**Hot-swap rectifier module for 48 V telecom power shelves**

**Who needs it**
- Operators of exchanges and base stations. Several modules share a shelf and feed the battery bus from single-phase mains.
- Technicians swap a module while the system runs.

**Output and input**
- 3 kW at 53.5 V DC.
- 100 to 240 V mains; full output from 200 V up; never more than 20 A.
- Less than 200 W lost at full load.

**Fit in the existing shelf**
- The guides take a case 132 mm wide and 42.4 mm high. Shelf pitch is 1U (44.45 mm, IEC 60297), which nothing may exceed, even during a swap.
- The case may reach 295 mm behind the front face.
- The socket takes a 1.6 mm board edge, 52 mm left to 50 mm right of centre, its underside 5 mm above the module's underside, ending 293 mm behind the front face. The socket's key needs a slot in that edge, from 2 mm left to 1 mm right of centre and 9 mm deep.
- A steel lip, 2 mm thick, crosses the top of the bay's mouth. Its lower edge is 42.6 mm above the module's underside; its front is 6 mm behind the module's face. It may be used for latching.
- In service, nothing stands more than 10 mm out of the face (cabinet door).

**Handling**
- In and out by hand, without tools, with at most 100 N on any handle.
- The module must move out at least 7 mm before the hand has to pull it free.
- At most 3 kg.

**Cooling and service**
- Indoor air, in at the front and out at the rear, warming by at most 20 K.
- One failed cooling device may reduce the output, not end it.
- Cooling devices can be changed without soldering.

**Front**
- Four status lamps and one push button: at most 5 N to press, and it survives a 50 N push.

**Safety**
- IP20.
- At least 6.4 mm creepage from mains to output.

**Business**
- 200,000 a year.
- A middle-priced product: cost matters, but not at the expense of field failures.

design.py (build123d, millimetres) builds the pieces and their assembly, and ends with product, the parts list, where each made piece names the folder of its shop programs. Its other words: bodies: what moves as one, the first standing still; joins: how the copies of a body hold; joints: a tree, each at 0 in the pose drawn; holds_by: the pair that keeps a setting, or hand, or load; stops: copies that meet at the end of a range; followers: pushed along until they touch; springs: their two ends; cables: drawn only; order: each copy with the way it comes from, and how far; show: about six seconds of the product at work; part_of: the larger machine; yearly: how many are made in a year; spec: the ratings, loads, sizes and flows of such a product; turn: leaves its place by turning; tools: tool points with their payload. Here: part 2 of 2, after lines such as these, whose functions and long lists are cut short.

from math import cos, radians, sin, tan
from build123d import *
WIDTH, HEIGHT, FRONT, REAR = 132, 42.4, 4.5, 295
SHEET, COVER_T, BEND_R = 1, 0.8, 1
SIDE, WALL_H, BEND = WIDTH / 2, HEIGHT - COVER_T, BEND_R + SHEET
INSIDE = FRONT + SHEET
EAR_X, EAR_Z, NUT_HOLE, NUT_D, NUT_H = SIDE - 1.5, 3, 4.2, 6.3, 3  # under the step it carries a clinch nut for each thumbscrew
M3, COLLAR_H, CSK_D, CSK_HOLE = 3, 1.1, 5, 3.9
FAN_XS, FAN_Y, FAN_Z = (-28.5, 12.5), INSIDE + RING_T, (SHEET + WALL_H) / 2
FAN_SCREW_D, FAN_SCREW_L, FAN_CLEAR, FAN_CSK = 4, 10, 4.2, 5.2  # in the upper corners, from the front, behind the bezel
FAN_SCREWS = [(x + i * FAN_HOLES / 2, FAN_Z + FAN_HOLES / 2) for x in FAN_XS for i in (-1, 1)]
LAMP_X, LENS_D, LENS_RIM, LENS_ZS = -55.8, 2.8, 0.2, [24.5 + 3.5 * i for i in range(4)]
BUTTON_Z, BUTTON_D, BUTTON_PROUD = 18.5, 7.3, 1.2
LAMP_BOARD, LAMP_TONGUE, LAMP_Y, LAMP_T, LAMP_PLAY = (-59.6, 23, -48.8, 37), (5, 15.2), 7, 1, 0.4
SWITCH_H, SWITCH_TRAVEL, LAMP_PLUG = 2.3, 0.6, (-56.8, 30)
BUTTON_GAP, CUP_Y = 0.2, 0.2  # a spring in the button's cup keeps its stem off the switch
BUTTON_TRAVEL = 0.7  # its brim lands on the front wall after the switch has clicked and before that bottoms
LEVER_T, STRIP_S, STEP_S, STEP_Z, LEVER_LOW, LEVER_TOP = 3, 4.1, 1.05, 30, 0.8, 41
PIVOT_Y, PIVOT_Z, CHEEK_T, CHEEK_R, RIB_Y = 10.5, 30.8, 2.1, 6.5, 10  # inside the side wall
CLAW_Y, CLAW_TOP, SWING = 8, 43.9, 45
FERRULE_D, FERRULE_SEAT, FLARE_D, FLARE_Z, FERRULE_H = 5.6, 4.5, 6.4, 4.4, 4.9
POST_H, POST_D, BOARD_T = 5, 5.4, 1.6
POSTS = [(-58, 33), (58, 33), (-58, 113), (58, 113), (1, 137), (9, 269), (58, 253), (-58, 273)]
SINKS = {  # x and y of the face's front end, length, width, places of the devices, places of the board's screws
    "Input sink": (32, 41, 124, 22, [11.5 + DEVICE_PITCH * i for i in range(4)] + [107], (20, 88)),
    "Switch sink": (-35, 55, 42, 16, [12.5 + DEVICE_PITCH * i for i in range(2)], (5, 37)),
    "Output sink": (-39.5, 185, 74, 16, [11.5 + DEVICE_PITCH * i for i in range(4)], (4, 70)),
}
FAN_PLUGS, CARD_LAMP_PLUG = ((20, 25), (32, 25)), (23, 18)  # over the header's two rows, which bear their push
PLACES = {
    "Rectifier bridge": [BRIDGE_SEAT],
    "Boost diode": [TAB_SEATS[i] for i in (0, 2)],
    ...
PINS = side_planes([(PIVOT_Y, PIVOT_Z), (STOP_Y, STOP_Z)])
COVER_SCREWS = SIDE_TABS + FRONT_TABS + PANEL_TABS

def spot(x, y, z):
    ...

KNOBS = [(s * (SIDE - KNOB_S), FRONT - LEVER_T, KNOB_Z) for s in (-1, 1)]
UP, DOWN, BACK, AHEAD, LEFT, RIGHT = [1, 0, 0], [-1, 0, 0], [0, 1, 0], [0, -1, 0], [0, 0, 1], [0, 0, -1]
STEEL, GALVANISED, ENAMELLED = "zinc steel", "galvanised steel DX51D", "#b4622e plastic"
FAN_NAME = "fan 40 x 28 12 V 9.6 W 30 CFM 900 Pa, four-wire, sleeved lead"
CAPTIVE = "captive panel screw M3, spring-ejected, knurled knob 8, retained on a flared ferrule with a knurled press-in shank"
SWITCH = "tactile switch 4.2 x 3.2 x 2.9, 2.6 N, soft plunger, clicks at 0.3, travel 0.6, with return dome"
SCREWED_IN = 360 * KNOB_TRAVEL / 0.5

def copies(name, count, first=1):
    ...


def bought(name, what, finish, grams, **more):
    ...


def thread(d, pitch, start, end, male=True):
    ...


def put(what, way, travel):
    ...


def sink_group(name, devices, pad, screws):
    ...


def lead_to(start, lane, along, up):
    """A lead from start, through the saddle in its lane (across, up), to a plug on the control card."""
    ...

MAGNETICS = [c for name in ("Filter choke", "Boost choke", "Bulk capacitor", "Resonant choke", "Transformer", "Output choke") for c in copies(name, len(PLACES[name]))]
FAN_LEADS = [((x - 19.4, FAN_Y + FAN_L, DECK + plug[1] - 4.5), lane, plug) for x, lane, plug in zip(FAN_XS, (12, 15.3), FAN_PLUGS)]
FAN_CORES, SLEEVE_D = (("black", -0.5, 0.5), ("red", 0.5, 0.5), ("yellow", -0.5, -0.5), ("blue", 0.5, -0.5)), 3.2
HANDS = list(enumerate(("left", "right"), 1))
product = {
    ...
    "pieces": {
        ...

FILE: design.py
        **bought("Fan screw", "thread-forming fan screw 4 x 10, thin countersunk head 5.2, cross recess", STEEL, 0.8, threads=thread(FAN_SCREW_D, -1.46, -SHEET, -FAN_SCREW_L)),
        **bought("Clinch nut", "self-clinching nut M3, tall body 6.3 x 3", STEEL, 0.6, threads=thread(M3, 0.5, NUT_H, 0.1 - SHEET, False)),

        **bought("Lamp screw", "thread-forming screw for plastics 2.2 x 6, cross recess", STEEL, 0.2, threads=thread(2.2, -0.8, 0, -6)),
        **bought("Wire saddle", "self-adhesive wire saddle 10 x 10 x 18, PA66 V0", "white plastic", 0.6),
        **bought("Board post", "self-clinching standoff M3 x 5, flush head", STEEL, 0.7, threads=thread(M3, 0.5, POST_H, 0, False)),
        **bought("Ferrule", CAPTIVE, "nickel", 0.9), **bought("Thumbscrew", CAPTIVE, "nickel", 2.2, threads=thread(M3, 0.5, FLARE_Z, -LEVER_T)),
        **bought("Fan frame", FAN_NAME, "black plastic", 36, material="PBT-GF30 V0"), **bought("Fan rotor", FAN_NAME, "black plastic", 14),
        **bought("Switch", SWITCH, STEEL, 0.1), **bought("Switch plunger", SWITCH, "black plastic", 0.02),
        **bought("Rectifier bridge", "bridge rectifier 35 A 800 V, insulated flat case, on thermal grease, 23 W", "black plastic", 7),
        **bought("Boost diode", "SiC diode 650 V 20 A, TO-247, 6 W", "black plastic", 6),
        **bought("Mains MOSFET", "MOSFET 650 V 40 mOhm, TO-247, 11 W", "black plastic", 6),
        **bought("Output MOSFET", "MOSFET 200 V 8 mOhm, TO-247, 7 W", "black plastic", 6),
        **bought("Filter choke", "common-mode choke 2 x 1.5 mH 18 A, leakage 8 to 12 uH, 2 W", ENAMELLED, 45),
        **bought("Boost choke", "PFC choke 220 uH 9 A, 7 W", ENAMELLED, 75),
        **bought("Bulk capacitor", "snap-in electrolytic capacitor 390 uF 450 V 105 C, 30 x 31", "#4a2420 plastic", 32),
        **bought("Bleed resistor", "metal oxide resistor 200 kOhm 5% 3 W 500 V, axial, 15 x 5, leads bent to pitch 20", "grey plastic", 1),
        **bought("Resonant choke", "ferrite choke 8 uH 18 A, 4 W", "#3a3a3c plastic", 40),
        **bought("Transformer", "ferrite transformer 3 kW 100 kHz, 15:4+4 turns, 4 kV, 18 W loss", "#d8b830 plastic", 190),
        **bought("Output choke", "ferrite choke 0.5 uH 60 A, 2 W", "#3a3a3c plastic", 25),
        **bought("Control header", "right-angle pin header 2 x 10, pitch 2.54", "black plastic", 1),
        **bought("PFC header", "right-angle pin header 1 x 11, pitch 2.54", "black plastic", 0.7),
    },
    "bodies": {
        "case": ["Base-1"], "button": ["Button-1"], "plunger": ["Switch plunger-1"],
        **{f"{hand} lever": [f"{hand.title()} lever-1", f"Ferrule-{i}"] for i, hand in HANDS},
        **{f"{hand} knob": [f"Thumbscrew-{i}"] for i, hand in HANDS},
        **{f"{hand} rotor": [f"Fan rotor-{i}"] for i, hand in HANDS},
    },
    "joins": [
        *[[c, "Base-1", "press"] for c in copies("Board post", len(POSTS)) + copies("Clinch nut", 2)],  # clinched: the sheet flows into a groove under the head
        *[[c, "Base-1", "stake"] for c in copies("Rivet", len(PINS))],
        *[[f"Ferrule-{i}", f"{hand.title()} lever-1", "press"] for i, hand in HANDS],  # the shank's knurl is drawn as plain oversize
        ["Base liner-1", "Base-1", "glue"], ["Cover liner-1", "Cover-1", "glue"], ["Bezel-1", "Base-1", "snap"],
        *[[c, "Main board-1", "glue"] for c in [*MAGNETICS, "Wire saddle-1", "Control card-1", "PFC card-1"]],
        *[[f"Fan ring-{i}", f"Fan frame-{i}", "glue"] for i, _ in HANDS],
        *[[c, "Main board-1", "solder"] for name, places in PLACES.items() for c in copies(name, len(places))],
        ["Control header-1", "Control card-1", "solder"], ["PFC header-1", "PFC card-1", "solder"], ["Switch-1", "Lamp board-1", "solder"],
    ],
    "joints": [
        # A lever swings only with its thumbscrew undone; screwed home, that runs 3.5 into the front wall's nut and locks it
        *[{"name": f"{hand} swing", "type": "hinge", "on": "case", "moves": f"{hand} lever", "at": spot(s * (SIDE - 2), PIVOT_Y, PIVOT_Z), "axis": LEFT, "range": [0, SWING],
           "holds_by": [f"Wave washer-{i}", f"{hand.title()} lever-1"]} for s, (i, hand) in zip((-1, 1), HANDS)],
        *[{"name": f"{hand} screw", "type": "screw", "on": f"{hand} lever", "moves": f"{hand} knob", "at": spot(*KNOBS[i - 1]), "axis": BACK, "pitch": 0.5, "range": [0, SCREWED_IN]} for i, hand in HANDS],
        *[{"name": f"{hand} fan", "type": "hinge", "on": "case", "moves": f"{hand} rotor", "at": spot(FAN_XS[i - 1], FAN_Y + 10, FAN_Z), "axis": AHEAD} for i, hand in HANDS],
        {"name": "push", "type": "slide", "on": "case", "moves": "button", "at": spot(LAMP_X, 0, BUTTON_Z), "axis": BACK, "range": [0, BUTTON_TRAVEL]},
        {"name": "click", "type": "slide", "on": "case", "moves": "plunger", "at": spot(LAMP_X, LAMP_Y - SWITCH_H, BUTTON_Z), "axis": BACK, "range": [0, SWITCH_TRAVEL]},
    ],
    "followers": [{"joint": "click", "between": ["Switch plunger-1", "Button-1"], "toward": -1}],
    "springs": [{"copy": "Button spring-1", "from": ["case", spot(LAMP_X, LAMP_Y - SWITCH_H, BUTTON_Z)], "to": ["button", spot(LAMP_X, CUP_Y, BUTTON_Z)]}],
    "stops": [
        *[{"joint": f"{hand} swing", "at": 0, "between": [f"{hand.title()} lever-1", "Base-1"]} for i, hand in HANDS],
        *[{"joint": f"{hand} swing", "at": SWING, "between": [f"{hand.title()} lever-1", f"Rivet-{2 * i}"]} for i, hand in HANDS],
        *[{"joint": f"{hand} screw", "at": at, "between": [f"Thumbscrew-{i}", f"Ferrule-{i}"]} for i, hand in HANDS for at in (0, SCREWED_IN)],
        {"joint": "push", "at": 0, "between": ["Button-1", "Bezel-1"]}, {"joint": "push", "at": BUTTON_TRAVEL, "between": ["Button-1", "Base-1"]},
        {"joint": "click", "at": SWITCH_TRAVEL, "between": ["Switch plunger-1", "Switch-1"]},
    ],
    "cables": [
        *[{"d": 1, "finish": f"{colour} plastic", "through": lead_to((x + dx, y, z + dz), (dx, lane + dz), along + 2 * i, up)}
          for (x, y, z), lane, (along, up) in FAN_LEADS for i, (colour, dx, dz) in enumerate(FAN_CORES)],
        # a sleeve 0.4 thick is the fan leads' second insulation where they pass the mains side
        *[{"d": SLEEVE_D, "finish": "black plastic", "through": lead_to(start, (0, lane), *plug)[:-2]} for start, lane, plug in FAN_LEADS],
        # the lamp lead's seven cores are drawn as one
        {"d": 2.2, "finish": "grey plastic", "through": lead_to((LAMP_PLUG[0], LAMP_Y + LAMP_T + 2, LAMP_PLUG[1]), (0, 9), *CARD_LAMP_PLUG)},
    ],
    "order": [
        {"put": ["Base-1"]}, put(copies("Board post", len(POSTS)), DOWN, 10), {"put": copies("Clinch nut", 2), "path": [[0, 15, 0], [45, 0, 0]]},
        *[{"group": f"{hand} handle", "steps": [{"put": [f"{hand.title()} lever-1"]}, put([f"Ferrule-{i}", f"Thumbscrew-{i}"], AHEAD, 15)]} for i, hand in HANDS],
        *[{"group": f"{hand} pivot", "steps": [{"put": [f"Rivet-{2 * i - 1}"]}, put(f"Wave washer-{i}", way, 10)]} for way, (i, hand) in zip((LEFT, RIGHT), HANDS)],
        put("@left handle", AHEAD, 25), put("@left pivot", RIGHT, 10), put("Rivet-2", RIGHT, 10),
        put("@right handle", AHEAD, 25), put("@right pivot", LEFT, 10), put("Rivet-4", LEFT, 10),
        put("Base liner-1", UP, 45),
        sink_group("Input sink", ["Rectifier bridge-1", *copies("Boost diode", 2), *copies("Mains MOSFET", 2)], "Thermal pad-1", copies("Device screw", 4) + ["Device screw-11"]),
        sink_group("Switch sink", copies("Mains MOSFET", 2, 3), "Switch pad-1", copies("Device screw", 2, 5)),
        sink_group("Output sink", copies("Output MOSFET", 4), "Thermal pad-2", copies("Device screw", 4, 7)),
        {"group": "control", "steps": [{"put": ["Control card-1"]}, put("Control header-1", RIGHT, 10)]},
        {"group": "PFC", "steps": [{"put": ["PFC card-1"]}, put("PFC header-1", LEFT, 10)]},
        {"group": "power", "steps": [{"put": ["Main board-1"]}, *[put(f"@{name}", UP, 40) for name in SINKS], put(copies("Sink screw", 6), DOWN, 10),
                                     put(MAGNETICS + copies("Bleed resistor", 2), UP, 40), put("Wire saddle-1", UP, 20), put("@control", UP, 40), put("@PFC", UP, 40)]},
        put("@power", UP, 45), put(copies("Board screw", len(POSTS)), UP, 45),
        *[{"group": f"{hand} blower", "steps": [{"put": [f"Fan frame-{i}", f"Fan rotor-{i}"]}, put(f"Fan ring-{i}", AHEAD, 5)]} for i, hand in HANDS],
        *[put(f"@{hand} blower", UP, 45) for _, hand in HANDS], put(copies("Fan screw", len(FAN_SCREWS)), AHEAD, 15),
        {"group": "front", "steps": [{"put": ["Bezel-1"]}, put("Button-1", BACK, 10), put("Button spring-1", BACK, 10), put("Light guide-1", BACK, 10),
                                     {"group": "lamps", "steps": [{"put": ["Lamp board-1"]}, put(["Switch-1", "Switch plunger-1"], AHEAD, 5)]},
                                     put("@lamps", BACK, 10), put(copies("Lamp screw", 2), BACK, 10)]},
        {**put("@front", AHEAD, 25), "turn": {"at": spot(0, INSIDE, BEND), "axis": RIGHT, "angle": 8}},
        put("Rear panel-1", BACK, 20), put(copies("Panel screw", 2), LEFT, 10), put(copies("Panel screw", 2, 3), RIGHT, 10),
        {"group": "lid", "steps": [{"put": ["Cover-1"]}, put("Cover liner-1", DOWN, 10)]}, put("@lid", UP, 20), put(copies("Cover screw", len(COVER_SCREWS)), UP, 10),
    ],

    "show": [
        {"move": {"left swing": SWING, "right swing": SWING}, "seconds": 1.2}, {"move": {"left swing": 0, "right swing": 0}, "seconds": 1.2},
        {"move": {"left screw": SCREWED_IN, "right screw": SCREWED_IN}, "seconds": 1.3},
        {"light": True, "move": {"push": BUTTON_TRAVEL}, "seconds": 0.3}, {"light": True, "move": {"push": 0, "left fan": 2160, "right fan": 2160}, "seconds": 2, "steady": True},
    ],
    "spec": {
        # grams is the rated mass, watts the output; only the mains side of the main board is live, and only in the shelf
        "size": [CLAW_TOP, 303.5, WIDTH], "grams": 2500, "volts": 230, "watts": 3000, "ip": 20, "live": {"Main board-1": 400, "PFC card-1": 400},
        "loads": [*[{"joint": f"{hand} swing", "newtons": 100} for _, hand in HANDS], {"joint": "push", "newtons": 50}],
        "mates": [["Fan frame-1", "fan 40"], ["Base-1", "fan 40 seat"]],
        "swap": {"pull": AHEAD, "grip": "Thumbscrew-1", "release": "left swing", "tools": False, "undo": copies("Thumbscrew", 2)},
        "air": {"in": AHEAD, "watts": 175, "rise": 15},
    },
}
